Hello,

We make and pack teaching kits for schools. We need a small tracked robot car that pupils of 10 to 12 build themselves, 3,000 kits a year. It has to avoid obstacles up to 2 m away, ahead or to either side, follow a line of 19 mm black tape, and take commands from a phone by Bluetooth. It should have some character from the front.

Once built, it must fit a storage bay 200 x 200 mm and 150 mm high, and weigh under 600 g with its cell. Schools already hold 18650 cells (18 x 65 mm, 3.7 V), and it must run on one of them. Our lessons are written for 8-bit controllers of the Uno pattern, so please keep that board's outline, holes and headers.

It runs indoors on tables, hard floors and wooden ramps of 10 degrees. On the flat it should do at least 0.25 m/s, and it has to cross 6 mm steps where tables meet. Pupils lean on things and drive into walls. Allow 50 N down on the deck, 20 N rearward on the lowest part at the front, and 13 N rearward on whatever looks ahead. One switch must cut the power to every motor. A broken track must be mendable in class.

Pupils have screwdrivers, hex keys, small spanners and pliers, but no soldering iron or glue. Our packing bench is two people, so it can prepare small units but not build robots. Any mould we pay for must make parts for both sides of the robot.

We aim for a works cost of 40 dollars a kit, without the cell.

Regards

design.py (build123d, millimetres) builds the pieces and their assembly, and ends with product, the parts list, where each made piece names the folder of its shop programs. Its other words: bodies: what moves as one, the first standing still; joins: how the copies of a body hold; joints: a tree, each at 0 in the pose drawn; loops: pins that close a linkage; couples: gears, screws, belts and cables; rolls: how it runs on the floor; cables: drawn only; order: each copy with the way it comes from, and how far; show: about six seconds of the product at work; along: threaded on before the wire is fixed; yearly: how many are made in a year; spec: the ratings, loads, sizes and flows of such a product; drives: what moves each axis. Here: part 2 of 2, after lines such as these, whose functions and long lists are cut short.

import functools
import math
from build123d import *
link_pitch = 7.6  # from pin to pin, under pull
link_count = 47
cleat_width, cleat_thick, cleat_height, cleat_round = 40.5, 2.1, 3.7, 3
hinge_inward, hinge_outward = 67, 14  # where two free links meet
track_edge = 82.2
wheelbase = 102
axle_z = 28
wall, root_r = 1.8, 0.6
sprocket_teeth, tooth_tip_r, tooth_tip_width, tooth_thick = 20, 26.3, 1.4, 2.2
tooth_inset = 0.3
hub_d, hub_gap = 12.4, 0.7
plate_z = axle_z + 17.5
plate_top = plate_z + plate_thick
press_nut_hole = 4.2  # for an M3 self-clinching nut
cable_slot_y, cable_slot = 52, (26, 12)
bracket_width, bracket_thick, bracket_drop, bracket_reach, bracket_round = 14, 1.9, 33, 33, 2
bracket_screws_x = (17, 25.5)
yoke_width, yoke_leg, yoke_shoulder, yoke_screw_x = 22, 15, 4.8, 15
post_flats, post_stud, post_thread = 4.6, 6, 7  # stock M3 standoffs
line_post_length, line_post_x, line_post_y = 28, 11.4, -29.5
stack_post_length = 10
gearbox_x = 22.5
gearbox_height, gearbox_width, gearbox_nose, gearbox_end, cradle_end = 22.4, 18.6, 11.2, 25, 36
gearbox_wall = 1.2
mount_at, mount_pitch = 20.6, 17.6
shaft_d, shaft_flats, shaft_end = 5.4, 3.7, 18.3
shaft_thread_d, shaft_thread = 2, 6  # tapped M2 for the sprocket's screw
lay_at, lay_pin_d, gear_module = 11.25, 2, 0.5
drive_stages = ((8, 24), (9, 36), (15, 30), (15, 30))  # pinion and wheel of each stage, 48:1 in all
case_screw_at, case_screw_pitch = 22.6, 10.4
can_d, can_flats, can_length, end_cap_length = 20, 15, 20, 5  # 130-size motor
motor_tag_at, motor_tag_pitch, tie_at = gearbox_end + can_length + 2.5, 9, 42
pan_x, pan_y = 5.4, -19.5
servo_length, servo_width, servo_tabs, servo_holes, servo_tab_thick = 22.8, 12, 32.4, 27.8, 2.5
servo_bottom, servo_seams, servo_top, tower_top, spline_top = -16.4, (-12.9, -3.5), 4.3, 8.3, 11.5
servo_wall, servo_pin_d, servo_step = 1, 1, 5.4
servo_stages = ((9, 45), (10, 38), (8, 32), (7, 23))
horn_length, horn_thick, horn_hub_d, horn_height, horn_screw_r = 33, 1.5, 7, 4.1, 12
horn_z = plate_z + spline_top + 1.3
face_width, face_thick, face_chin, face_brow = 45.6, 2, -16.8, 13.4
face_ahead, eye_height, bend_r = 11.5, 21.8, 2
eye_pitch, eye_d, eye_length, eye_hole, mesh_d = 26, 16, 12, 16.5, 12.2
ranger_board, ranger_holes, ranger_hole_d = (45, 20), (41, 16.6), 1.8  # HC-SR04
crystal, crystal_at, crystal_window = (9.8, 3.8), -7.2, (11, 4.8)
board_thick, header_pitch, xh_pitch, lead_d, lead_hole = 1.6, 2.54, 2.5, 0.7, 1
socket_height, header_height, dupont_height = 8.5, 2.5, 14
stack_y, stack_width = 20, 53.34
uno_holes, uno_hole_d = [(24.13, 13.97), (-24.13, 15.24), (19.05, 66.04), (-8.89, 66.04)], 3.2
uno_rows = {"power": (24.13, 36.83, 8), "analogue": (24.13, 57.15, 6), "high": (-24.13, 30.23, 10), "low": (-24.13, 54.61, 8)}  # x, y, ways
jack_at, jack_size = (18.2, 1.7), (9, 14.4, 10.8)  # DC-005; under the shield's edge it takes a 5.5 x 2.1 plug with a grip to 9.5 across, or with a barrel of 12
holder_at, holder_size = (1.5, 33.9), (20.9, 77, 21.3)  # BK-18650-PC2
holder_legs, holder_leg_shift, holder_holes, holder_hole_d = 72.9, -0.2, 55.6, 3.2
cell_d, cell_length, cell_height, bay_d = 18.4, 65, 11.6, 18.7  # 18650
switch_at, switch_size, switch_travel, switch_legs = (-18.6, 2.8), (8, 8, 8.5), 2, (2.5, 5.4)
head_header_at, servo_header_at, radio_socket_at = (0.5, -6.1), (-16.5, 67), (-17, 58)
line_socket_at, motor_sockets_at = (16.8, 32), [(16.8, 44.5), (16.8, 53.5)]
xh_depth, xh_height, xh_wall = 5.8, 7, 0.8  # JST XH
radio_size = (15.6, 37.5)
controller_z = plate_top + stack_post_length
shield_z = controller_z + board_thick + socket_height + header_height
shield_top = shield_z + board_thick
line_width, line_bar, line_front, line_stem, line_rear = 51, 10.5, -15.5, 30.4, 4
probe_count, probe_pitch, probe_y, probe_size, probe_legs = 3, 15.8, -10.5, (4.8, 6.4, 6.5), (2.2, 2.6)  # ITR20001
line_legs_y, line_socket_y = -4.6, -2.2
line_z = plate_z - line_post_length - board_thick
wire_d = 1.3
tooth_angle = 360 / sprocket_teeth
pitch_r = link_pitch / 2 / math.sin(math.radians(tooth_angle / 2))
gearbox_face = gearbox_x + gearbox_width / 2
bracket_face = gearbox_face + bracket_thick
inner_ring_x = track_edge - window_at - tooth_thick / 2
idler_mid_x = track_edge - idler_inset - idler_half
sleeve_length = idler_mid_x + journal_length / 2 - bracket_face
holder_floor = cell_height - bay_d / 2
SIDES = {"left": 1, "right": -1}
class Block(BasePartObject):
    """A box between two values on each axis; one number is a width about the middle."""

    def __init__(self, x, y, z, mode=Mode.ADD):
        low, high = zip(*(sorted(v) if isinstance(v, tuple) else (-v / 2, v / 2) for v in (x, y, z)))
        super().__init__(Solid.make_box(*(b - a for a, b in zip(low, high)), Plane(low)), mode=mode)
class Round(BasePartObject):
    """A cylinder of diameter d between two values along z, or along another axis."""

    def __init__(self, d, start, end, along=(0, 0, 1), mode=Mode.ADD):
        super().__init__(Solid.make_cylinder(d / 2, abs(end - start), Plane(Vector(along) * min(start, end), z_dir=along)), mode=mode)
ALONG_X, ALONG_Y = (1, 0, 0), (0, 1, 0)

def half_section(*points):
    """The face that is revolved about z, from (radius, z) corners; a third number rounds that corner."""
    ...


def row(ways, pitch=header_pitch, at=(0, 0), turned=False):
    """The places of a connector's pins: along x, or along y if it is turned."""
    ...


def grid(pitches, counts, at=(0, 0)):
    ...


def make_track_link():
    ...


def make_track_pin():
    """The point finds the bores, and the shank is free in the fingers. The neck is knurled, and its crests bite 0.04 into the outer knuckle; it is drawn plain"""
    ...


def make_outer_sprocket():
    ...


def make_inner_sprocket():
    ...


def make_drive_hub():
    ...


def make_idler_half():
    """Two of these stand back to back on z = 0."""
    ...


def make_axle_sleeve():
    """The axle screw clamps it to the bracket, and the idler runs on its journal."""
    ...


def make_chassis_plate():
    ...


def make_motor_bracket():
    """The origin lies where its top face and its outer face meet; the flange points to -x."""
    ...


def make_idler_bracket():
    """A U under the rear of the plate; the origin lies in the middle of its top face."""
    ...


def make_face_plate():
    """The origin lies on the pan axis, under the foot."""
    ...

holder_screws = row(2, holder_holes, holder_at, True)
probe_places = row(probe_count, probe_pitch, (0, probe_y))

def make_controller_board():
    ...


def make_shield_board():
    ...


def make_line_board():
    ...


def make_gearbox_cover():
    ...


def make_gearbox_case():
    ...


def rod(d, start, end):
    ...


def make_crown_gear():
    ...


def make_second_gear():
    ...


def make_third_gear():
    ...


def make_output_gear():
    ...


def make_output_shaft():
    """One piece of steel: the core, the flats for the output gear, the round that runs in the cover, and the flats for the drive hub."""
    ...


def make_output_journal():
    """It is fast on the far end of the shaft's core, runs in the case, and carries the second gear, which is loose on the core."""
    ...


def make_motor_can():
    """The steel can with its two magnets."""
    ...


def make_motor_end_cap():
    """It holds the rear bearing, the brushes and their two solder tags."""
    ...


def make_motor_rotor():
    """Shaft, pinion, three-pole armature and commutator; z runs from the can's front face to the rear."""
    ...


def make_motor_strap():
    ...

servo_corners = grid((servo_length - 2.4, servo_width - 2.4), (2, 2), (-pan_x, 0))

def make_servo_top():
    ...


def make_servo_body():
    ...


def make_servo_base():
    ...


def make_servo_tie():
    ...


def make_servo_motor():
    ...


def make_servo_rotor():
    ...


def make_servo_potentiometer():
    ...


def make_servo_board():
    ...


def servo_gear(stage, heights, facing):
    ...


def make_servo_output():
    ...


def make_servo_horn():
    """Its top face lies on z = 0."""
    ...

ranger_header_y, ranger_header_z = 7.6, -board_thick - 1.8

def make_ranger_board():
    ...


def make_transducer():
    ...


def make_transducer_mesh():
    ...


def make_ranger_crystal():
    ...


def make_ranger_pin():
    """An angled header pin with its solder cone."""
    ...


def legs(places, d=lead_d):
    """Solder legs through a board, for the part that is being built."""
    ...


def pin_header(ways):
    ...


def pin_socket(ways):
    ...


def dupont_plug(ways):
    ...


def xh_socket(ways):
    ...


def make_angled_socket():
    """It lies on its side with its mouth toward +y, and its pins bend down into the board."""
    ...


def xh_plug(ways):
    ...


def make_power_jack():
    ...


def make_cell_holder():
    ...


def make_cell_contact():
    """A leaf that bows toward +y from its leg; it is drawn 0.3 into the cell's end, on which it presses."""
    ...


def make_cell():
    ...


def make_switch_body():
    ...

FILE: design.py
def make_switch_plunger():
    height = switch_size[2]
    with BuildPart() as plunger:
        Block(4, 4, (height - 3, height + 2.5))
        Block(3, 2.4, (height + 2.5, height + 5.5))
        with Locations(*[(s * 2.5, 0, height + 3.8) for s in (1, -1)]):  # the waist, on which a cap snaps
            Round(3, -1.2, 1.2, ALONG_Y, mode=Mode.SUBTRACT)
    return plunger.part


def make_radio_board():
    """The carrier board, on a header at its rear end; it reaches forward from there."""
    width, length = radio_size
    with BuildPart() as board:
        Block(width, (2 - length, 2), (header_height, header_height + board_thick))
        Block(4 * header_pitch, header_pitch, (0, header_height))
        with Locations(*row(4)):
            Round(lead_d, -6, header_height + board_thick + 1)
    return board.part


def make_radio_module():
    top, front = header_height + board_thick, 3 - radio_size[1]
    with BuildPart() as module:
        Block(13, (front, front + 27), (top, top + 0.8))
        with Locations(*grid((13, 1.5), (2, 13), (0, front + 16.5))):  # half holes, by which it is soldered
            Round(0.7, top, top + 0.8, mode=Mode.SUBTRACT)
        for size, y in ((8, 19), (6, 10)):
            Block(size, (front + y - size / 2, front + y + size / 2), (top + 0.8, top + 1.7))
    return module.part


def make_line_probe():
    width, length, height = probe_size
    with BuildPart() as probe:
        Block(width, length, (0, height))
        with GridLocations(0, 3, 1, 2):
            Round(2.6, height - 1, height, mode=Mode.SUBTRACT)
        legs(grid(probe_legs, (2, 2)))
    return probe.part


# ---------------------------------------------------------------- bought: fasteners

CAP_HEADS = {3: (5.5, 3, 2.5), 4: (7, 4, 3)}  # ISO 4762: diameter, height, key
PAN_HEADS = {1.6: (3.2, 1.3), 1.7: (3.2, 1.4), 2: (4, 1.6), 3: (5.6, 2.4)}  # ISO 7045 and tapping screws: diameter, height
NUTS = {1.6: (3.2, 1.3), 3: (5.5, 2.4), 4: (7, 3.2)}  # ISO 4032: across flats, height
LOCK_NUTS = {3: 4, 4: 5}  # ISO 10511: height over the nylon ring
SUNK_HEAD = (6.72, 1.86, 2)  # ISO 10642 M3: diameter, height, key
PRESS_NUT = (6.3, 1.5, 0.9)  # self-clinching M3: diameter, height, shank
AXLE_WASHER = (4.3, 9, 0.8)  # ISO 7089 M4: bore, diameter, thickness


def cap_screw(d, length):
    head, height, key = CAP_HEADS[d]
    with BuildPart() as screw:
        Round(head, 0, height)
        chamfer(screw.edges().group_by(Axis.Z)[-1], d / 10)
        Round(d, -length, 0)
        with BuildSketch(Plane.XY.offset(height)):
            RegularPolygon(key / 2, 6, major_radius=False)
        extrude(amount=-0.55 * height, mode=Mode.SUBTRACT)
    return screw.part


def pan_screw(d, length, pointed=False):
    head, height = PAN_HEADS[d]
    with BuildPart() as screw:
        Round(head, 0, height)
        fillet(screw.edges().group_by(Axis.Z)[-1], 0.58 * height)
        revolve(half_section((0, 0), (d / 2, 0), (d / 2, (0.8 if pointed else 0.12) * d - length), ((0.1 if pointed else 0.38) * d, -length), (0, -length)), Axis.Z)
        with PolarLocations(0, 2, angular_range=180):
            Block(0.5 * head, 0.12 * head, (0.4 * height, height), mode=Mode.SUBTRACT)
    return screw.part


def make_holder_screw():
    head, height, key = SUNK_HEAD
    with BuildPart() as screw:
        revolve(half_section((0, 0), (head / 2, 0), (1.5, -height), (1.5, -8), (0, -8)), Axis.Z)
        with BuildSketch():
            RegularPolygon(key / 2, 6, major_radius=False)
        extrude(amount=-1.1, mode=Mode.SUBTRACT)
    return screw.part


def make_bracket_nut():
    d, height, shank = PRESS_NUT
    with BuildPart() as body:
        Round(d, 0, height)
        Round(press_nut_hole, -shank, 0)
        Round(3, -shank, height, mode=Mode.SUBTRACT)
    return body.part


def post(length):
    """A hexagon standoff with an M3 hole in its foot at z = 0 and an M3 stud on top."""
    with BuildPart() as body:
        with BuildSketch():
            RegularPolygon(post_flats / 2, 6, major_radius=False)
        extrude(amount=length)
        Round(3, length, length + post_stud)
        chamfer(body.edges().group_by(Axis.Z)[-1], 0.4)
        Round(3, 0, post_thread, mode=Mode.SUBTRACT)
    return body.part


def make_support_post():
    """A hexagon standoff with an M3 hole right through and no stud; the controller rests on it."""
    with BuildPart() as body:
        with BuildSketch():
            RegularPolygon(post_flats / 2, 6, major_radius=False)
        extrude(amount=stack_post_length)
        Round(3, 0, stack_post_length, mode=Mode.SUBTRACT)
    return body.part


def nut(d, locking=False):
    flats, height = NUTS[d]
    with BuildPart() as body:
        with BuildSketch():
            RegularPolygon(flats / 2, 6, major_radius=False)
        extrude(amount=height)
        if locking:
            Round(flats - 0.4, height, LOCK_NUTS[d])
        Round(d, 0, 2 * height, mode=Mode.SUBTRACT)
    return body.part


def make_servo_nut():
    """DIN 562 M2: the servo's wall keeps it from turning."""
    with BuildPart() as body:
        Block(4, 4, (0, 1.2))
        Round(2, 0, 1.2, mode=Mode.SUBTRACT)
    return body.part


def washer(bore, d, thick):
    with BuildPart() as ring:
        Round(d, 0, thick)
        Round(bore, 0, thick, mode=Mode.SUBTRACT)
    return ring.part


def make_cable_tie():
    """Drawn tight round a motor, its strap and its two wires, so that a pull doesn't reach the solder tags"""
    top, flat = can_d / 2 + gearbox_wall + 0.65, can_flats / 2
    side = [(6.7, flat), (top, 6), (top, -6), (motor_tag_pitch / 2 + wire_d / 2, -flat - wire_d)]
    inside = [*reversed(side), *[(-y, z) for y, z in side]]
    with BuildPart() as tie:
        with BuildSketch(Plane.YZ.offset(tie_at)):
            Polygon(*inside, align=None)
            offset(amount=0.9)
            with Locations((0, flat)):
                Rectangle(4.6, 3.6, align=(Align.CENTER, Align.MIN))
            Polygon(*inside, align=None, mode=Mode.SUBTRACT)
        extrude(amount=1.25, both=True)
    return tie.part


# ---------------------------------------------------------------- where the links lie

track_travel = 180 - tooth_angle  # the first link of each track lies on top of its sprocket, and stays in mesh so far
on_idler = {1: 24, -1: 23}  # the link of each side that has just run onto its idler, and stays on it as long
closing_pin = 6  # here, and at the first pin, the links from the sprocket meet those from the idler


def walk_track(wrap, start):
    """Steps the links off round the sprocket, the sagging upper run, the idler and the lower run. Each wheel is wrapped by a half turn and
    the angle wrap. Gives the hinges (y, z) from the length start, counted from under the sprocket, and by how much the last overshoots the first."""
    sag_r = wheelbase / 2 / math.sin(wrap) - pitch_r
    wheel, sag = pitch_r * (math.pi + wrap), 2 * wrap * sag_r
    loop = 2 * wheel + sag + wheelbase

    def point(s):
        s %= loop
        if s < wheel:
            return -pitch_r * math.sin(s / pitch_r), axle_z - pitch_r * math.cos(s / pitch_r)
        if s < wheel + sag:
            a = (s - wheel) / sag_r - wrap
            return wheelbase / 2 + sag_r * math.sin(a), axle_z + (sag_r + pitch_r) * math.cos(wrap) - sag_r * math.cos(a)
        if s < 2 * wheel + sag:
            a = (s - wheel - sag) / pitch_r - wrap
            return wheelbase + pitch_r * math.sin(a), axle_z + pitch_r * math.cos(a)
        return loop - s, axle_z - pitch_r

    s, hinges = start, [point(start)]
    for _ in range(link_count):
        s += link_pitch
        for _ in range(4):
            s += link_pitch - math.dist(point(s), hinges[-1])
        hinges.append(point(s))
    return hinges[:-1], s - start - loop


@functools.cache
def track_hinges(side, turn=0):
    """A track's hinges when its sprocket has turned forward so far; the upper run sags until the loop closes. The left track is the right one end for end."""
    low, high = 0.05, 0.6
    for _ in range(28):
        wrap = (low + high) / 2
        hinges, over = walk_track(wrap, pitch_r * math.radians(track_travel - turn))
        low, high = (wrap, high) if over > 0 else (low, wrap)
    return hinges if side < 0 else [hinges[(1 - k) % link_count] for k in range(link_count)]


def link_planes(side):
    hinges, inboard = track_hinges(side), Vector(-side, 0, 0)
    ways = [Vector(0, b[0] - a[0], b[1] - a[1]) for a, b in zip(hinges, hinges[1:] + hinges[:1])]
    return [Plane((side * track_edge, *at), x_dir=inboard, z_dir=inboard.cross(way)) for at, way in zip(hinges, ways)]


def track_headings(side, turn=0):
    hinges = track_hinges(side, turn)
    return [math.degrees(math.atan2(b[1] - a[1], b[0] - a[0])) for a, b in zip(hinges, hinges[1:] + hinges[:1])]


def track_bends(side, turn=0):
    """The angle about +x between each link and the one before it."""
    headings = track_headings(side, turn)
    return [(headings[k] - headings[k - 1] + 180) % 360 - 180 for k in range(link_count)]


# ---------------------------------------------------------------- where the other pieces stand


def outboard(x, y=0, z=axle_z):
    """A place on the left and its like on the right, each with z pointing outboard and x to the rear."""
    return [Plane((s * x, y, z), x_dir=(0, 1, 0), z_dir=(s, 0, 0)).location for s in SIDES.values()]


def both(x, y, z):
    return [Pos(s * x, y, z) for s in SIDES.values()]


def on_board(z, at, turned=False):
    return Pos(at[0], stack_y + at[1], z) * Rot(0, 0, 90 * turned)


OVER, IN_MESH = Rot(180, 0, 0), Rot(0, 0, tooth_angle / 2)
gearmotors = outboard(gearbox_x)
lay_shafts = [at * Pos(lay_at, 0, 0) for at in gearmotors]
bracket_fixings = [*[(x, mount_at) for x in bracket_screws_x], (yoke_screw_x, wheelbase)]
mount_heights = (axle_z + mount_pitch / 2, axle_z - mount_pitch / 2)
servo_at = Pos(pan_x, pan_y, plate_z)
servo_pin_at, servo_motor_at = servo_at * Pos(-servo_step, 0, 0), servo_at * Pos(-2 * servo_step, 0, 0)
head_at = Pos(pan_x, pan_y, horn_z)
ranger_at = head_at * Pos(0, face_thick - face_ahead, eye_height) * Rot(90, 0, 0)
ranger_plug_at = ranger_at * Pos(0, ranger_header_y + 0.6, ranger_header_z) * Rot(-90, 0, 0) * Rot(0, 0, 180)
line_at = Pos(0, line_post_y, line_z)
line_plug_at = line_at * Pos(0, 0, board_thick) * Plane((0, line_socket_y, xh_depth / 2), x_dir=(-1, 0, 0), z_dir=(0, 1, 0)).location
holder_place = on_board(shield_top, holder_at)
rows_of = {n: [at for *at, ways in uno_rows.values() if ways == n] for n in (6, 8, 10)}
nutted_holes = [uno_holes[k] for k in (0, 2, 3)]  # the 10-way socket leaves no room for a nut on the second post

if __name__ == "__main__":
    link, pin, idler = make_track_link(), make_track_pin(), make_idler_half()
    assembly = Compound(children=[
        Pos(0, 0, plate_z) * make_chassis_plate(),  # Chassis plate-1
        *[Pos(s * bracket_face, mount_at, plate_z) * Rot(0, 0, 90 - 90 * s) * make_motor_bracket() for s in SIDES.values()],  # Motor bracket
        Pos(0, wheelbase, plate_z) * make_idler_bracket(),  # Idler bracket-1
        *[at * cap_screw(3, 6) for x, y in bracket_fixings for at in both(x, y, plate_top)],  # Bracket screw
        *[at * OVER * make_bracket_nut() for x, y in bracket_fixings for at in both(x, y, plate_z - bracket_thick)],  # Bracket nut

        *[at * make_gearbox_case() for at in gearmotors],  # Gearbox case
        *[at * make_gearbox_cover() for at in gearmotors],  # Gearbox cover
        *[at * Pos(*p, gearbox_width / 2 - 1.6) * pan_screw(1.7, 12, True) for at in gearmotors for p in row(2, case_screw_pitch, (case_screw_at, 0), True)],  # Gearbox screw
        *[at * IN_MESH * make_output_shaft() for at in gearmotors],  # Output shaft
        *[at * make_output_journal() for at in gearmotors],  # Output journal
        *[at * rod(lay_pin_d, gearbox_wall - gearbox_width / 2, gearbox_width / 2) for at in lay_shafts],  # Lay pin
        *[at * make_crown_gear() for at in lay_shafts],  # Crown gear
        *[at * make_second_gear() for at in gearmotors],  # Second gear
        *[at * make_third_gear() for at in lay_shafts],  # Third gear
        *[at * IN_MESH * make_output_gear() for at in gearmotors],  # Output gear
        *[at * make_motor_can() for at in gearmotors],  # Motor can
        *[at * make_motor_end_cap() for at in gearmotors],  # Motor end cap
        *[at * Plane.YZ.offset(gearbox_end).location * make_motor_rotor() for at in gearmotors],  # Motor rotor
        *[at * make_motor_strap() for at in gearmotors],  # Motor strap
        *[at * pan_screw(3, 30) for z in mount_heights for at in outboard(bracket_face, mount_at, z)],  # Motor screw
        *[at * OVER * nut(3, True) for z in mount_heights for at in outboard(gearbox_face - gearbox_width, mount_at, z)],  # Motor nut
        *[at * make_cable_tie() for at in gearmotors],  # Cable tie

        *[at * IN_MESH * make_drive_hub() for at in outboard(gearbox_face + hub_gap)],  # Drive hub
        *[at * IN_MESH * make_inner_sprocket() for at in outboard(inner_ring_x)],  # Inner sprocket
        *[at * IN_MESH * make_outer_sprocket() for at in outboard(track_edge - tooth_inset)],  # Outer sprocket
        *[at * pan_screw(2, 20) for at in outboard(inner_ring_x + tooth_thick + wall)],  # Sprocket screw
        *[at * turn * idler for at in outboard(idler_mid_x, wheelbase) for turn in (Rot(), OVER)],  # Idler half
        *[at * make_axle_sleeve() for at in outboard(bracket_face, wheelbase)],  # Axle sleeve
        *[at * washer(*AXLE_WASHER) for at in outboard(bracket_face + sleeve_length, wheelbase)],  # Axle washer
        *[at * cap_screw(4, 60) for at in outboard(bracket_face + sleeve_length + AXLE_WASHER[2], wheelbase)],  # Axle screw
        *[at * OVER * nut(4, True) for at in outboard(bracket_face - bracket_thick, wheelbase)],  # Axle nut
        *[plane.location * link for s in SIDES.values() for plane in link_planes(s)],  # Track link
        *[plane.location * Rot(0, -90, 0) * pin for s in SIDES.values() for plane in link_planes(s)],  # Track pin

        servo_at * make_servo_top(),  # Servo top-1
        servo_at * make_servo_body(),  # Servo body-1
        servo_at * make_servo_base(),  # Servo base-1
        *[servo_at * Pos(*p) * make_servo_tie() for p in servo_corners],  # Servo tie
        servo_at * make_servo_board(),  # Servo board-1
        servo_at * make_servo_potentiometer(),  # Servo potentiometer-1
        servo_motor_at * make_servo_motor(),  # Servo motor-1
        servo_motor_at * make_servo_rotor(),  # Servo rotor-1
        servo_pin_at * rod(servo_pin_d, servo_seams[1] - servo_wall, tower_top - servo_wall),  # Servo pin-1
        servo_pin_at * servo_gear(0, (-3.4, -2.3, 0.5), (180, 0)),  # Servo first gear-1
        servo_at * servo_gear(1, (-2, -0.9, 4.1), (180, 180)),  # Servo second gear-1
        servo_pin_at * servo_gear(2, (0.6, 2.6, 7.2), (0, 0)),  # Servo third gear-1
        servo_at * make_servo_output(),  # Servo output-1
        *[at * pan_screw(2, 8) for at in both(servo_holes / 2, pan_y, plate_top)],  # Servo screw
        *[at * OVER * make_servo_nut() for at in both(servo_holes / 2, pan_y, plate_z - servo_tab_thick)],  # Servo nut

        head_at * make_servo_horn(),  # Servo horn-1
        head_at * Pos(0, 0, -0.5) * pan_screw(1.7, 5, True),  # Horn screw-1
        head_at * make_face_plate(),  # Face plate-1
        *[head_at * at * pan_screw(1.7, 7, True) for at in both(horn_screw_r, 0, face_thick)],  # Foot screw
        ranger_at * make_ranger_board(),  # Ranger board-1
        *[ranger_at * Pos(*p) * make_transducer() for p in row(2, eye_pitch)],  # Transducer
        *[ranger_at * Pos(*p) * make_transducer_mesh() for p in row(2, eye_pitch)],  # Transducer mesh
        ranger_at * Pos(0, crystal_at) * make_ranger_crystal(),  # Ranger crystal-1
        *[ranger_at * Pos(*p) * make_ranger_pin() for p in row(4, at=(0, ranger_header_y))],  # Ranger pin
        *[ranger_at * Pos(*p, face_thick) * pan_screw(1.6, 6) for p in grid(ranger_holes, (2, 2))],  # Ranger screw
        *[ranger_at * Pos(*p, -board_thick) * OVER * nut(1.6) for p in grid(ranger_holes, (2, 2))],  # Ranger nut
        ranger_plug_at * dupont_plug(4),  # Jumper plug-1

        *[at * OVER * Rot(0, 0, 30) * post(line_post_length) for at in both(line_post_x, line_post_y, plate_z)],  # Line post
        *[at * pan_screw(3, 8) for at in both(line_post_x, line_post_y, plate_top)],  # Post screw
        line_at * make_line_board(),  # Line board-1
        *[at * OVER * nut(3) for at in both(line_post_x, line_post_y, line_z)],  # Post nut
        *[line_at * Pos(*p) * OVER * make_line_probe() for p in probe_places],  # Line probe
        line_at * Pos(0, 0, board_thick) * make_angled_socket(),  # Angled socket-1
        line_plug_at * xh_plug(5),  # Line plug-1

        *[on_board(plate_top, p) * post(stack_post_length) for p in nutted_holes],  # Stack post
        on_board(plate_top, uno_holes[1]) * make_support_post(),  # Support post-1
        *[on_board(plate_z, p) * OVER * pan_screw(3, 8) for p in uno_holes],  # Post screw
        on_board(controller_z, (0, 0)) * make_controller_board(),  # Controller board-1
        *[on_board(controller_z + board_thick, p) * nut(3) for p in nutted_holes],  # Post nut
        on_board(controller_z + board_thick, jack_at) * make_power_jack(),  # Power jack-1
        *[on_board(controller_z + board_thick, p, True) * pin_socket(8) for p in rows_of[8]],  # Long socket
        on_board(controller_z + board_thick, rows_of[6][0], True) * pin_socket(6),  # Short socket-1
        on_board(controller_z + board_thick, rows_of[10][0], True) * pin_socket(10),  # Digital socket-1

        on_board(shield_z, (0, 0)) * make_shield_board(),  # Shield board-1
        *[on_board(shield_z, p, True) * OVER * pin_header(8) for p in rows_of[8]],  # Long header
        on_board(shield_z, rows_of[6][0], True) * OVER * pin_header(6),  # Short header-1
        on_board(shield_z, rows_of[10][0], True) * OVER * pin_header(10),  # Digital header-1
        holder_place * make_cell_holder(),  # Cell holder-1
        *[holder_place * Pos(0, holder_leg_shift) * Rot(0, 0, a) * Pos(0, -holder_legs / 2) * make_cell_contact() for a in (0, 180)],  # Cell contact
        *[on_board(shield_top + holder_floor, p) * make_holder_screw() for p in holder_screws],  # Holder screw
        *[on_board(shield_z, p) * OVER * nut(3) for p in holder_screws],  # Holder nut
        holder_place * Pos(0, holder_leg_shift - cell_length / 2, cell_height) * Rot(-90, 0, 0) * make_cell(),  # Cell-1
        on_board(shield_top, switch_at) * make_switch_body(),  # Switch body-1
        on_board(shield_top, switch_at) * make_switch_plunger(),  # Switch plunger-1
        on_board(shield_top, head_header_at) * pin_header(4),  # Head header-1
        on_board(shield_top + header_height, head_header_at) * dupont_plug(4),  # Jumper plug-2
        on_board(shield_top, servo_header_at) * pin_header(3),  # Servo header-1
        on_board(shield_top + header_height, servo_header_at) * dupont_plug(3),  # Servo plug-1
        on_board(shield_top, radio_socket_at) * pin_socket(4),  # Radio socket-1
        on_board(shield_top + socket_height, radio_socket_at) * make_radio_board(),  # Radio board-1
        on_board(shield_top + socket_height, radio_socket_at) * make_radio_module(),  # Radio module-1
        on_board(shield_top, line_socket_at, True) * xh_socket(5),  # Line socket-1
        on_board(shield_top, line_socket_at, True) * xh_plug(5),  # Line plug-2
        *[on_board(shield_top, p, True) * xh_socket(2) for p in motor_sockets_at],  # Motor socket
        *[on_board(shield_top, p, True) * xh_plug(2) for p in motor_sockets_at],  # Motor plug
    ])


# ---------------------------------------------------------------- the product


def made(name, material, finish, **more):
    return {name: {"folder": name.lower().replace(" ", "_"), "material": material, "finish": finish, **more}}


def unit(title, *parts):
    """A bought unit: its parts as (piece, material, finish, grams)."""
    return {name: {"bought": title, "material": material, "finish": finish, "grams": grams} for name, material, finish, grams in parts}


def standoff(name, length, grams):
    threads = [{"male": male, "d": 3, "pitch": 0.5, "from": [0, 0, start], "to": [0, 0, end]} for male, start, end in ((False, 0, post_thread), (True, length, length + post_stud))]
    return {name: {"bought": f"brass hexagon standoff M3 x {length} + {post_stud}, male and female", "material": "brass C360", "finish": "brass", "grams": grams, "threads": threads}}


def copies(piece, *numbers):
    return [f"{piece}-{n}" for n in numbers]


def put(names, way, travel=30):
    return {"put": names, "from": list(way), "travel": travel}


def hinge(name, moves, at, axis, **more):
    return {"name": name, "type": "hinge", "on": "frame", "moves": moves, "at": list(at), "axis": list(axis), **more}


ABOVE, BELOW, AHEAD, BEHIND = (0, 0, 1), (0, 0, -1), (0, -1, 0), (0, 1, 0)
BLACK, WHITE, GREY, YELLOW, BLUE = "#17171a plastic", "#f2f0ec plastic", "#8f97a6 plastic", "#f2dc30 plastic", "#1648c8 plastic"
ACETAL, STEEL = "acetal (POM)", "mild steel S235"
gearmotor = unit(
    "TT gear motor 3 to 6 V, 200 rpm, 1.5 A stalled, with 48:1 gearbox and steel output shaft",
    ("Gearbox case", "ABS", YELLOW, 3.6), ("Gearbox cover", "ABS", YELLOW, 3.4), ("Gearbox screw", STEEL, "zinc steel", 0.25), ("Output shaft", "steel 42CrMo4", "steel", 2.4), ("Lay pin", STEEL, "steel", 0.4),
    ("Crown gear", ACETAL, WHITE, 0.3), ("Second gear", ACETAL, WHITE, 0.9), ("Third gear", ACETAL, WHITE, 0.7), ("Output gear", ACETAL, WHITE, 0.6), ("Output journal", ACETAL, WHITE, 0.2),
    ("Motor can", STEEL, "zinc steel", 9.5), ("Motor end cap", "PA6", WHITE, 1.2), ("Motor rotor", STEEL, "copper", 6.8), ("Motor strap", "PVC", "clear", 0.5))
servo = unit(
    "SG90 servo 4.8 to 6 V, 180 degrees, 0.75 A stalled, with 250:1 gearbox",
    ("Servo top", "PC", BLUE, 1.3), ("Servo body", "PC", BLUE, 1), ("Servo base", "PC", BLUE, 0.5), ("Servo tie", STEEL, "zinc steel", 0.1), ("Servo board", "FR4", "#1f7a46 plastic", 0.4),
    ("Servo potentiometer", "PA6", "#d98a55 plastic", 0.8), ("Servo motor", STEEL, "zinc steel", 2.2), ("Servo rotor", STEEL, "copper", 1.4), ("Servo pin", STEEL, "steel", 0.1),
    ("Servo first gear", ACETAL, WHITE, 0.1), ("Servo second gear", ACETAL, WHITE, 0.1), ("Servo third gear", ACETAL, WHITE, 0.2), ("Servo output", ACETAL, WHITE, 0.4))
ranger = unit(
    "HC-SR04 ultrasonic module 5 V 15 mA",
    ("Ranger board", "FR4", "#0f6f96 plastic", 3.4), ("Transducer", "aluminium 5052-H32", "aluminium", 2.1), ("Transducer mesh", STEEL, "#77777e paint", 0.1), ("Ranger crystal", STEEL, "nickel", 0.5), ("Ranger pin", "brass C260", "tin", 0.05))
pieces = {
    **made("Chassis plate", "acrylic", "#0c0c10 plastic"), **made("Face plate", "acrylic", "#0c0c10 plastic"),
    **made("Motor bracket", "aluminium 5052-H32", "#151517 anodised"), **made("Idler bracket", "aluminium 5052-H32", "#151517 anodised"),
    **made("Track link", "PA6", "#26272c plastic"), **made("Track pin", "cold-heading steel C10C", "blackened steel"),
    **made("Outer sprocket", "ABS", GREY), **made("Inner sprocket", "ABS", GREY), **made("Idler half", "ABS", GREY), **made("Drive hub", "ABS", BLACK),
    **made("Axle sleeve", "aluminium 6061-T6", "#151517 anodised"),
    **made("Controller board", "FR4", BLACK), **made("Shield board", "FR4", BLACK), **made("Line board", "FR4", BLACK),
    **gearmotor, **servo, **ranger,
    **standoff("Line post", line_post_length, 4.3), **standoff("Stack post", stack_post_length, 1.5),
    "Support post": {"bought": f"brass hexagon standoff M3 x {stack_post_length}, female at both ends", "material": "brass C360", "finish": "brass", "grams": 1, "threads": [{"male": False, "d": 3, "pitch": 0.5, "from": [0, 0, 0], "to": [0, 0, stack_post_length]}]},
    **unit("two-armed horn for a 20-tooth 4.9 mm spline", ("Servo horn", "PA6", WHITE, 0.4)),
    **unit("HC-06 Bluetooth module 3.6 to 6 V", ("Radio board", "FR4", "#2f9fd0 plastic", 2.3), ("Radio module", "FR4", "#a9c4b4 plastic", 1)),
    **unit("BK-18650-PC2 holder for boards, with leaf contacts", ("Cell holder", "PP", BLACK, 7), ("Cell contact", "stainless spring steel 301", "nickel", 0.5)),
    **unit("8 x 8 latching push switch, two poles", ("Switch body", "PA6", WHITE, 0.7), ("Switch plunger", ACETAL, "#25b5e8 plastic", 0.1)),
    **unit("ITR20001 reflective infrared sensor", ("Line probe", "PC", BLACK, 0.3)),
    **unit("DC-005 barrel jack 5.5 x 2.1", ("Power jack", "PBT-GF30", BLACK, 1.4)),
    **unit("pin socket 1 x 8, 2.54", ("Long socket", "PBT-GF30", BLACK, 0.7)), **unit("pin socket 1 x 6, 2.54", ("Short socket", "PBT-GF30", BLACK, 0.5)),
    **unit("pin socket 1 x 4, 2.54", ("Radio socket", "PBT-GF30", BLACK, 0.4)),
    **unit("pin socket 1 x 10, 2.54", ("Digital socket", "PBT-GF30", BLACK, 0.9)), **unit("pin header 1 x 10, 2.54", ("Digital header", "PBT-GF30", BLACK, 0.6)),
    **unit("pin header 1 x 8, 2.54", ("Long header", "PBT-GF30", BLACK, 0.5)), **unit("pin header 1 x 6, 2.54", ("Short header", "PBT-GF30", BLACK, 0.4)),
    **unit("pin header 1 x 4, 2.54", ("Head header", "PBT-GF30", BLACK, 0.3)), **unit("pin header 1 x 3, 2.54", ("Servo header", "PBT-GF30", BLACK, 0.2)),
    **unit("Dupont plug 1 x 4, crimped", ("Jumper plug", "PA6", BLACK, 0.6)), **unit("Dupont plug 1 x 3, crimped", ("Servo plug", "PA6", BLACK, 0.5)),
    **unit("JST B5B-XH-A socket, 3 A", ("Line socket", "PA6", WHITE, 0.5)), **unit("JST S5B-XH-A angled socket, 3 A", ("Angled socket", "PA6", WHITE, 0.6)),
    **unit("JST B2B-XH-A socket, 3 A", ("Motor socket", "PA6", WHITE, 0.3)),
    **unit("JST XHP-5 plug, crimped", ("Line plug", "PA6", WHITE, 0.5)), **unit("JST XHP-2 plug, crimped", ("Motor plug", "PA6", WHITE, 0.2)),

    **unit("cable tie 2.5 x 100, cut short", ("Cable tie", "PA6", BLACK, 0.2)),
    "Servo nut": {"bought": "square nut M2, DIN 562", "material": STEEL, "finish": "nickel", "grams": 0.1, "threads": [{"male": False, "d": 2, "pitch": 0.4, "from": [0, 0, 0], "to": [0, 0, 1.2]}]},
    "Holder screw": {"bought": "nylon screw M3 x 8, countersunk", "material": "PA6", "finish": BLACK, "grams": 0.1, "threads": [{"male": True, "d": 3, "pitch": 0.5, "from": [0, 0, -SUNK_HEAD[1]], "to": [0, 0, -8]}]},
    "Cell": {"bought": "CELL 18650", "finish": "#2f62b8 plastic", "grams": 45},
    "Axle screw": {"bought": "ISO4762 M4x60", "finish": "blackened steel"},
    **{name: {"bought": size, "finish": "nickel"} for name, size in {
        "Bracket screw": "ISO4762 M3x6", "Bracket nut": "CLINCH M3", "Holder nut": "ISO4032 M3",
        "Motor screw": "ISO7045 M3x30", "Motor nut": "ISO10511 M3", "Post screw": "ISO7045 M3x8", "Post nut": "ISO4032 M3",
        "Sprocket screw": "ISO7045 M2x20", "Axle washer": "ISO7089 M4", "Axle nut": "ISO10511 M4", "Servo screw": "ISO7045 M2x8",
        "Horn screw": "TAPPING 1.7x5", "Foot screw": "TAPPING 1.7x7", "Ranger screw": "ISO7045 M1.6x6", "Ranger nut": "ISO4032 M1.6"}.items()},
}
pieces["Cell contact"]["flexible"] = True
pieces["Output shaft"]["threads"] = [{"male": False, "d": shaft_thread_d, "pitch": 0.4, "from": [0, 0, shaft_end], "to": [0, 0, shaft_end - shaft_thread]}]

servo_copies = [c for name in servo for c in copies(name, *((1, 2, 3, 4) if name == "Servo tie" else (1,)))]
ranger_copies = ["Ranger board-1", "Ranger crystal-1", *copies("Transducer", 1, 2), *copies("Transducer mesh", 1, 2), *copies("Ranger pin", 1, 2, 3, 4)]
on_controller = ["Power jack-1", *copies("Long socket", 1, 2), "Digital socket-1", "Short socket-1"]
under_shield = [*copies("Long header", 1, 2), "Digital header-1", "Short header-1"]
on_shield = ["Head header-1", "Servo header-1", "Radio socket-1", "Line socket-1", *copies("Motor socket", 1, 2)]
plugged = [("Jumper plug-2", "Head header-1"), ("Servo plug-1", "Servo header-1"), ("Line plug-2", "Line socket-1"), ("Motor plug-1", "Motor socket-1"), ("Motor plug-2", "Motor socket-2")]

bodies = {
    "frame": ["Chassis plate-1"],
    "head": ["Servo output-1", "Servo horn-1", "Horn screw-1", "Face plate-1", *copies("Foot screw", 1, 2), *ranger_copies, *copies("Ranger screw", 1, 2, 3, 4), *copies("Ranger nut", 1, 2, 3, 4), "Jumper plug-1"],
    "switch": ["Switch plunger-1"],
}
joints = [
    hinge("head pan", "head", servo_at.position, ABOVE, range=[-90, 90]),
    {"name": "power switch", "type": "slide", "on": "frame", "moves": "switch", "at": list(on_board(shield_top + switch_size[2], switch_at).position), "axis": list(BELOW),
     "range": [0, switch_travel], "holds_by": ["Switch body-1", "Switch plunger-1"]},  # its own latch holds it down, and its own spring lifts it
]
joins = [
    *[[part, "Controller board-1", "solder"] for part in on_controller],
    *[[part, "Shield board-1", "solder"] for part in under_shield + on_shield + ["Switch body-1", *copies("Cell contact", 1, 2)]],
    *[[part, "Line board-1", "solder"] for part in ["Angled socket-1", *copies("Line probe", 1, 2, 3)]],
    # Headers and plugs are held by their spring contacts and pull off by hand; their bores are drawn plain and tight
    *[[header, socket, "press"] for header, socket in zip(under_shield, on_controller[1:])],
    *[[plug, socket, "press"] for plug, socket in plugged + [("Line plug-1", "Angled socket-1"), ("Radio board-1", "Radio socket-1")]],
    *[["Jumper plug-1", header_pin, "press"] for header_pin in copies("Ranger pin", 1, 2, 3, 4)],
    *[[press_nut, "Idler bracket-1", "press"] for press_nut in copies("Bracket nut", 5, 6)],
    ["Cell-1", "Cell holder-1", "snap"],  # the cell is bought apart from the kit
]
couples, loops, drive_steps, wheel_steps, track_steps = [], [], [], [], []


def gear_train(joint, output, stages, gears):
    """Couples the gears of a bought gearbox to its output joint, from the output back to the motor; gears: (body, copy, a point of its axis, axis, sense)."""
    for (pinion, wheel), (body, copy, at, axis, sense) in zip(reversed(stages), gears):
        bodies[body] = [copy]
        joints.append(hinge(body, body, at, axis))
        couples.append({"follows": body, "drive": joint, "ratio": sense * wheel / pinion, "between": [copy, output], "unit": True})
        joint, output = body, copy


gear_train("head pan", "Servo output-1", servo_stages, [
    ("servo third gear", "Servo third gear-1", servo_pin_at.position, ABOVE, -1), ("servo second gear", "Servo second gear-1", servo_at.position, ABOVE, -1),
    ("servo first gear", "Servo first gear-1", servo_pin_at.position, ABOVE, -1), ("servo rotor", "Servo rotor-1", servo_motor_at.position, ABOVE, -1)])

for n, (name, s) in enumerate(SIDES.items(), 1):
    out, inward = (s, 0, 0), (-s, 0, 0)
    sprocket = [f"{piece}-{n}" for piece in ("Drive hub", "Inner sprocket", "Outer sprocket", "Sprocket screw")]
    halves = copies("Idler half", 2 * n - 1, 2 * n)
    bodies[f"{name} sprocket"], bodies[f"{name} idler"] = [f"Output gear-{n}", f"Output shaft-{n}", f"Output journal-{n}", *sprocket], halves
    joints += [hinge(f"{name} sprocket", f"{name} sprocket", (s * gearbox_face, 0, axle_z), ALONG_X), hinge(f"{name} idler", f"{name} idler", (s * idler_mid_x, wheelbase, axle_z), ALONG_X)]
    joins.append([*halves, "glue"])  # solvent cement joins the ABS halves
    joins += [[f"{a}-{n}", f"{b}-{n}", "press"] for a, b in (("Output shaft", "Drive hub"), ("Outer sprocket", "Drive hub"), ("Outer sprocket", "Inner sprocket"))]
    joins += [[press_nut, f"Motor bracket-{n}", "press"] for press_nut in copies("Bracket nut", n, n + 2)]
    joins.append([f"Cable tie-{n}", f"Motor strap-{n}", "tie"])
    output_axis, lay_axis = gearmotors[n - 1].position, lay_shafts[n - 1].position
    gear_train(f"{name} sprocket", f"Output gear-{n}", drive_stages, [
        (f"{name} third gear", f"Third gear-{n}", lay_axis, ALONG_X, -1), (f"{name} second gear", f"Second gear-{n}", output_axis, ALONG_X, -1),
        (f"{name} crown gear", f"Crown gear-{n}", lay_axis, ALONG_X, -1), (f"{name} rotor", f"Motor rotor-{n}", (s * gearbox_x, gearbox_end, axle_z), ALONG_Y, s)])

    # The track is a closed chain, in which each link hinges on the pin of the next. The sprocket's teeth drive it endlessly both ways, and it turns the idler.
    numbers = range((n - 1) * link_count + 1, n * link_count + 1)
    links, planes, middle = [f"{name} link {k + 1}" for k in range(link_count)], link_planes(s), s * (track_edge - cleat_width / 2)
    for link_body, number in zip(links, numbers):
        bodies[link_body] = [f"Track link-{number}", f"Track pin-{number}"]
        joins.append([f"Track pin-{number}", f"Track link-{number}", "press"])
    pins, bends, rider = [(middle, *at) for at in track_hinges(s)], track_bends(s), on_idler[s]
    joints += [hinge(f"{name} track", links[0], (middle, 0, axle_z), ALONG_X, range=[0, track_travel], limp=True),
               hinge(f"{name} track on idler", links[rider], (middle, wheelbase, axle_z), ALONG_X, range=[0, track_travel], limp=True)]
    couples.append({"follows": f"{name} track", "drive": f"{name} sprocket", "ratio": 1, "between": [f"Track link-{numbers[0]}", f"Inner sprocket-{n}"]})
    for k in [*range(1, closing_pin), *range(rider, closing_pin, -1), *range(rider + 1, link_count)]:
        moves, on, way = (links[k - 1], links[k], -1) if closing_pin < k <= rider else (links[k], links[k - 1], 1)
        joints.append(hinge(f"{name} hinge {k + 1}", moves, pins[k], (way, 0, 0), on=on, range=sorted([s * hinge_inward - bends[k], -s * hinge_outward - bends[k]]), limp=True))
    loops += [{"between": [links[k - 1], links[k]], "at": list(pins[k]), "axis": list(ALONG_X)} for k in (0, closing_pin)]

    drive_steps += [
        {"group": f"{name} drive", "steps": [
            put([f"Motor bracket-{n}"], ABOVE), put(copies("Bracket nut", n, n + 2), BELOW, 40),
            put([c for piece in gearmotor for c in copies(piece, *((2 * n - 1, 2 * n) if piece == "Gearbox screw" else (n,)))], inward, 50),
            put(copies("Motor screw", n, n + 2), out, 35), put(copies("Motor nut", n, n + 2), inward), {"put": [f"Cable tie-{n}"], "in_place": "tied"}]},
        put([f"@{name} drive"], BELOW, 50), put(copies("Bracket screw", n, n + 2), ABOVE),
    ]
    wheel_steps += [
        *[put([part], out, 60) for part in sprocket],
        {"group": f"{name} idler", "steps": [put([halves[1]], out), put([halves[0]], out), put([f"Axle sleeve-{n}"], inward, 40), put([f"Axle washer-{n}"], out), put([f"Axle screw-{n}"], out, 75)]},
        put([f"Axle nut-{n}"], BELOW), put([f"@{name} idler"], out, 40),
    ]
    # The track is pinned together on the bench and closed round the wheels with its last pin. Here its links are laid on one by one, and pinned in place
    track_steps += [put([f"Track link-{number}"], plane.z_dir, 15) for number, plane in zip(numbers[:-1], planes)]
    track_steps += [
        {"put": [f"Track link-{numbers[-1]}"], "turn": {"at": list(planes[0].origin), "axis": list(ALONG_X), "angle": s * (tooth_angle + 6)}, "path": [list(-3 * planes[0].y_dir), list(20 * planes[0].z_dir)]},
        put(copies("Track pin", *numbers), out, 45),
    ]

order = [
    put(["Chassis plate-1"], ABOVE), put([*copies("Stack post", 1, 2, 3), "Support post-1"], ABOVE), put(copies("Post screw", 3, 4, 5, 6), BELOW),
    {"group": "rear axle", "steps": [put(["Idler bracket-1"], ABOVE), put(copies("Bracket nut", 5, 6), BELOW)]},
    put(["@rear axle"], BELOW), put(copies("Bracket screw", 5, 6), ABOVE),
    put(servo_copies, BELOW, 40), put(copies("Servo screw", 1, 2), ABOVE), put(copies("Servo nut", 1, 2), BELOW),
    *drive_steps,
    put(copies("Line post", 1, 2), BELOW), put(copies("Post screw", 1, 2), ABOVE),
    {"group": "line sensor", "steps": [put(["Line board-1"], ABOVE), put(copies("Line probe", 1, 2, 3), BELOW), put(["Angled socket-1"], ABOVE), put(["Line plug-1"], BEHIND)]},
    put(["@line sensor"], BELOW), put(copies("Post nut", 1, 2), BELOW),
    *wheel_steps, *track_steps,
    {"group": "controller", "steps": [put(["Controller board-1"], ABOVE), put(on_controller, ABOVE)]},
    put(["@controller"], ABOVE), put(copies("Post nut", 3, 4, 5), ABOVE),
    {"group": "shield", "steps": [
        put(["Shield board-1"], ABOVE), put(under_shield, BELOW), put(["Cell holder-1", *copies("Cell contact", 1, 2)], ABOVE), put(copies("Holder screw", 1, 2), ABOVE), put(copies("Holder nut", 1, 2), BELOW),
        put(["Switch body-1", "Switch plunger-1"], ABOVE), put(on_shield, ABOVE)]},
    put(["@shield"], ABOVE),
    {"group": "head", "steps": [
        put(["Face plate-1"], ABOVE), put(ranger_copies, BEHIND), put(copies("Ranger screw", 1, 2, 3, 4), AHEAD), put(copies("Ranger nut", 1, 2, 3, 4), BEHIND),
        put(["Servo horn-1"], BELOW), put(copies("Foot screw", 1, 2), ABOVE, 45)]},
    put(["@head"], ABOVE), put(["Horn screw-1"], ABOVE, 45),
    put(["Jumper plug-1", *[plug for plug, _ in plugged]], ABOVE), put(["Radio board-1", "Radio module-1"], ABOVE), put(["Cell-1"], ABOVE),
]


def tracks_at(turn):
    """Every joint of the running gear when both sprockets have turned forward so far."""
    pose = {}
    for name, s in SIDES.items():
        carried = round((track_headings(s, turn)[on_idler[s]] - track_headings(s)[on_idler[s]] + 1) % 360 - 1, 3)
        pose |= {f"{name} sprocket": turn, f"{name} track on idler": carried, f"{name} idler": carried}
        pose |= {f"{name} hinge {k + 1}": round(now - drawn, 3) for k, (now, drawn) in enumerate(zip(track_bends(s, turn), track_bends(s))) if k not in (0, closing_pin)}
    return pose


quarter_pitches = [k * tooth_angle / 4 for k in range(round(4 * track_travel / tooth_angle) + 1)]
show = [
    {"move": {"power switch": switch_travel}, "seconds": 0.3},
    *[{"move": tracks_at(turn), "seconds": 0.04, "steady": True} for turn in quarter_pitches[1:]],
    {"move": {"head pan": 90}, "seconds": 0.7}, {"move": {"head pan": -90}, "seconds": 1.3}, {"move": {"head pan": 0}, "seconds": 0.7},
    *[{"move": tracks_at(turn), "seconds": 0.04, "steady": True} for turn in quarter_pitches[-2::-1]],
]


def lead(colours, start, way, end):
    """Wires side by side. start and end: (body, each wire's terminal, direction); way: points on the frame, each with the step from wire to wire."""
    wires = []
    for k, colour in enumerate(colours):
        shift = k - (len(colours) - 1) / 2
        between = [["frame", list(Vector(at) + shift * Vector(step))] for at, step in way]
        wires.append({"d": wire_d, "finish": f"{colour} plastic", "through": [[start[0], list(start[1][k]), list(start[2])], *between, [end[0], list(end[1][k]), list(end[2])]]})
    return wires


def terminals(place, ways, pitch, height):
    return [(place * Pos(*p, height)).position for p in row(ways, pitch)]


def motor_lead(n, way):
    """From the motor's tags forward under the cable tie, round and up through the plate's slot, and on by that way to the shield."""
    s, x = 1 - 2 * n, gearbox_x - (can_flats + wire_d) / 2
    tags = [(s * x, motor_tag_at - 1, axle_z + side * motor_tag_pitch / 2) for side in (1, -1)]
    loop = [((s * across, y, z), (0, 0, -apart)) for across, y, z, apart in (
        (x, tie_at, axle_z, motor_tag_pitch), (13.1, 37.3, 28.3, 8.4), (9.4, 35.6, 29.5, 7), (5.7, 37.5, 31.5, 5.4), (4.9, 42.5, 34.5, 4), (7, 49, 39.5, 2.4))]
    plug = terminals(on_board(shield_top, motor_sockets_at[n], True), 2, xh_pitch, xh_height + 1)
    return lead(("#d8222e", "#141416"), ("frame", tags, AHEAD), loop + way, ("frame", plug, BELOW))


# Rails: the 18650 cell gives 3.4 to 4.2 V through its protection, a 6 A resettable fuse and a transistor that blocks it if it is reversed; USB-C charges it with 0.25 A.
#   The controller reads it on A3, and stops the drives when it has fallen to 3.4 V at rest. On the bench USB gives the rails 0.5 A, through the push switch's second pole.
#   Its first pole works a P-channel transistor between the cell and both converters, which cuts both rails, and so every drive. Switched off, the cell gives 0.01 mA, and can be charged.
#   5 V motor rail, 2 A steady and 3 A for seconds, from a boost converter of its own, with 470 uF and a clamp. All three drives stalled take 2.75 A, and with the logic 6.5 A from the emptiest cell.
#   5 V logic rail, 0.3 A, from a second boost converter through a diode, to the controller by the stacking headers.
# Left and right motor: one bridge each of the AT8833 (1.5 A), which limits it to 1 A, by the red and black XH leads; A4 and A5 read the currents, and a stall of a second ends the drive.
# Servo (0.75 A stalled): motor rail and pin D10, by its own three-wire lead; its potentiometer is its encoder.
# Ultrasonic module (15 mA): logic rail, D12 and D13, by four jumpers. Line sensor (60 mA): logic rail, A0 to A2, by the five-wire XH lead.
# Radio (40 mA): logic rail, D0 and D1, by its socket. There are no brakes, wheel encoders or fans.
LENGTHWISE = (0, 1.5, 0)
cables = [
    *lead(("#7a3fd0", "#b9b6c2", "#f4f4f4", "#141416"), ("head", terminals(ranger_plug_at, 4, header_pitch, dupont_height - 1), ABOVE),
          [((5, -22.5, 115), (-2, 0, 0)), ((0.5, -13, 125), (-1.5, 0, -0.4)), ((-5.5, -3, 128.5), (-1.2, 0, -0.9)), ((-8.5, 7, 124.5), (-1.1, -0.8, -0.8)), ((-5, 12.5, 112), (-0.8, -1.3, 0)), ((-0.5, 13.9, 99), (1.4, -0.8, 0))],
          ("frame", terminals(on_board(shield_top + header_height, head_header_at), 4, header_pitch, dupont_height - 1), BELOW)),
    *lead(("#f09a28", "#d8222e", "#6b3a22"), ("frame", [(servo_length / 2 - 1, y, plate_z + servo_seams[0] - 0.9) for _, y in row(3, 1.4, (0, pan_y), True)], ALONG_X),
          [((16.8, -19, 35), (0, 1.4, 0)), ((18, -14.5, 40.5), (-1.4, 0, 0)), ((13, -5, 42.3), (-1.4, 0, 0)), ((6, 15, 42.3), (-1.4, 0, 0)), ((3, 42, 42), (-1.4, 0, 0)), ((3, 52, 47), (-1.4, 0, 0)),
           ((3, 62, 50.5), (-1.4, 0, 0)), ((6, 86, 52), (-1.4, 0, 0)), ((10, 99, 66), (-1.4, 0, 0)), ((14, 99, 86), (-1.4, 0, 0)), ((7, 96, 95.5), (-1, 0, -1)), ((-9, 89, 97.5), (0, 0, -1.4))],
          ("frame", terminals(on_board(shield_top + header_height, servo_header_at), 3, header_pitch, dupont_height - 1), BELOW)),
    *lead(("#ece8f4", "#b7a4dc", "#ece8f4", "#b7a4dc", "#ece8f4"), ("frame", terminals(line_plug_at, 5, xh_pitch, xh_height + 1), BEHIND),
          [((1, -12, 22.5), (-1.8, 0, 0)), ((1, 2, 27), (-1.4, 0, 0)), ((0, 22, 28), (-1.4, 0, 0)), ((0, 42, 31), (-1.4, 0, 0)), ((-3, 51, 45), (-1, 1, 0)), ((6, 52, 54), LENGTHWISE), ((23, 52, 54), LENGTHWISE),
           ((31, 52, 65), LENGTHWISE), ((30.5, 52, 85), LENGTHWISE), ((24.5, 52, 91), (0, 1.8, 0)), ((18, 52, 87.5), (0, 2.3, 0))],
          ("frame", terminals(on_board(shield_top, line_socket_at, True), 5, xh_pitch, xh_height + 1), BELOW)),
    *motor_lead(0, [((9, 53, 46), LENGTHWISE), ((15, 59, 51.5), LENGTHWISE), ((26, 63, 53), LENGTHWISE), ((31.5, 64.5, 66), LENGTHWISE), ((30.5, 64.5, 85), LENGTHWISE), ((24.5, 64.5, 91), LENGTHWISE), ((18, 64.5, 87.5), (0, 2.3, 0))]),
    *motor_lead(1, [((-9, 53, 46), LENGTHWISE), ((-3, 62, 54), LENGTHWISE), ((24, 72, 53.5), LENGTHWISE), ((31.5, 73.5, 66), LENGTHWISE), ((30.5, 73.5, 85), LENGTHWISE), ((24.5, 73.5, 91), LENGTHWISE), ((18, 73.5, 87.5), (0, 2.3, 0))]),
]

product = {
    "name": "Tracked robot car kit",
    "yearly": 3000,
    "pieces": pieces,
    "bodies": bodies,
    "joins": joins,
    "joints": joints,
    "loops": loops,
    "couples": couples,
    "rolls": {"along": list(AHEAD), "wheels": [["left sprocket", "Outer sprocket-1"], ["right sprocket", "Outer sprocket-2"]], "driven_by": "left sprocket"},
    "drives": [  # on the 5 V rail; peak is at the bridges' 1 A, or the servo's stall, and speed without load. Turning on the spot asks 0.016 N m of each sprocket
        {"joint": "left sprocket", "by": ["Motor can-1", "Motor rotor-1"], "rated": 0.025, "peak": 0.05, "speed": 1000},
        {"joint": "right sprocket", "by": ["Motor can-2", "Motor rotor-2"], "rated": 0.025, "peak": 0.05, "speed": 1000},
        {"joint": "head pan", "by": ["Servo motor-1", "Servo rotor-1"], "rated": 0.04, "peak": 0.13, "speed": 460},
    ],
    "cables": cables,
    "order": order,
    "show": show,
    "spec": {
        "grams": 480,
        "volts": 3.7,
        "loads": [  # a hand that leans on it, and nose and face run into a wall at full speed
            {"on": "Chassis plate-1", "newtons": 50, "way": list(BELOW), "at": [0, cable_slot_y + cable_slot[1], plate_top]},
            {"on": "Line board-1", "newtons": 20, "way": list(BEHIND), "at": [0, line_post_y + line_front, line_z]},
            {"on": "Face plate-1", "newtons": 13, "way": list(BEHIND), "at": [pan_x, pan_y - face_ahead, horn_z + eye_height]},
        ],
    },
}
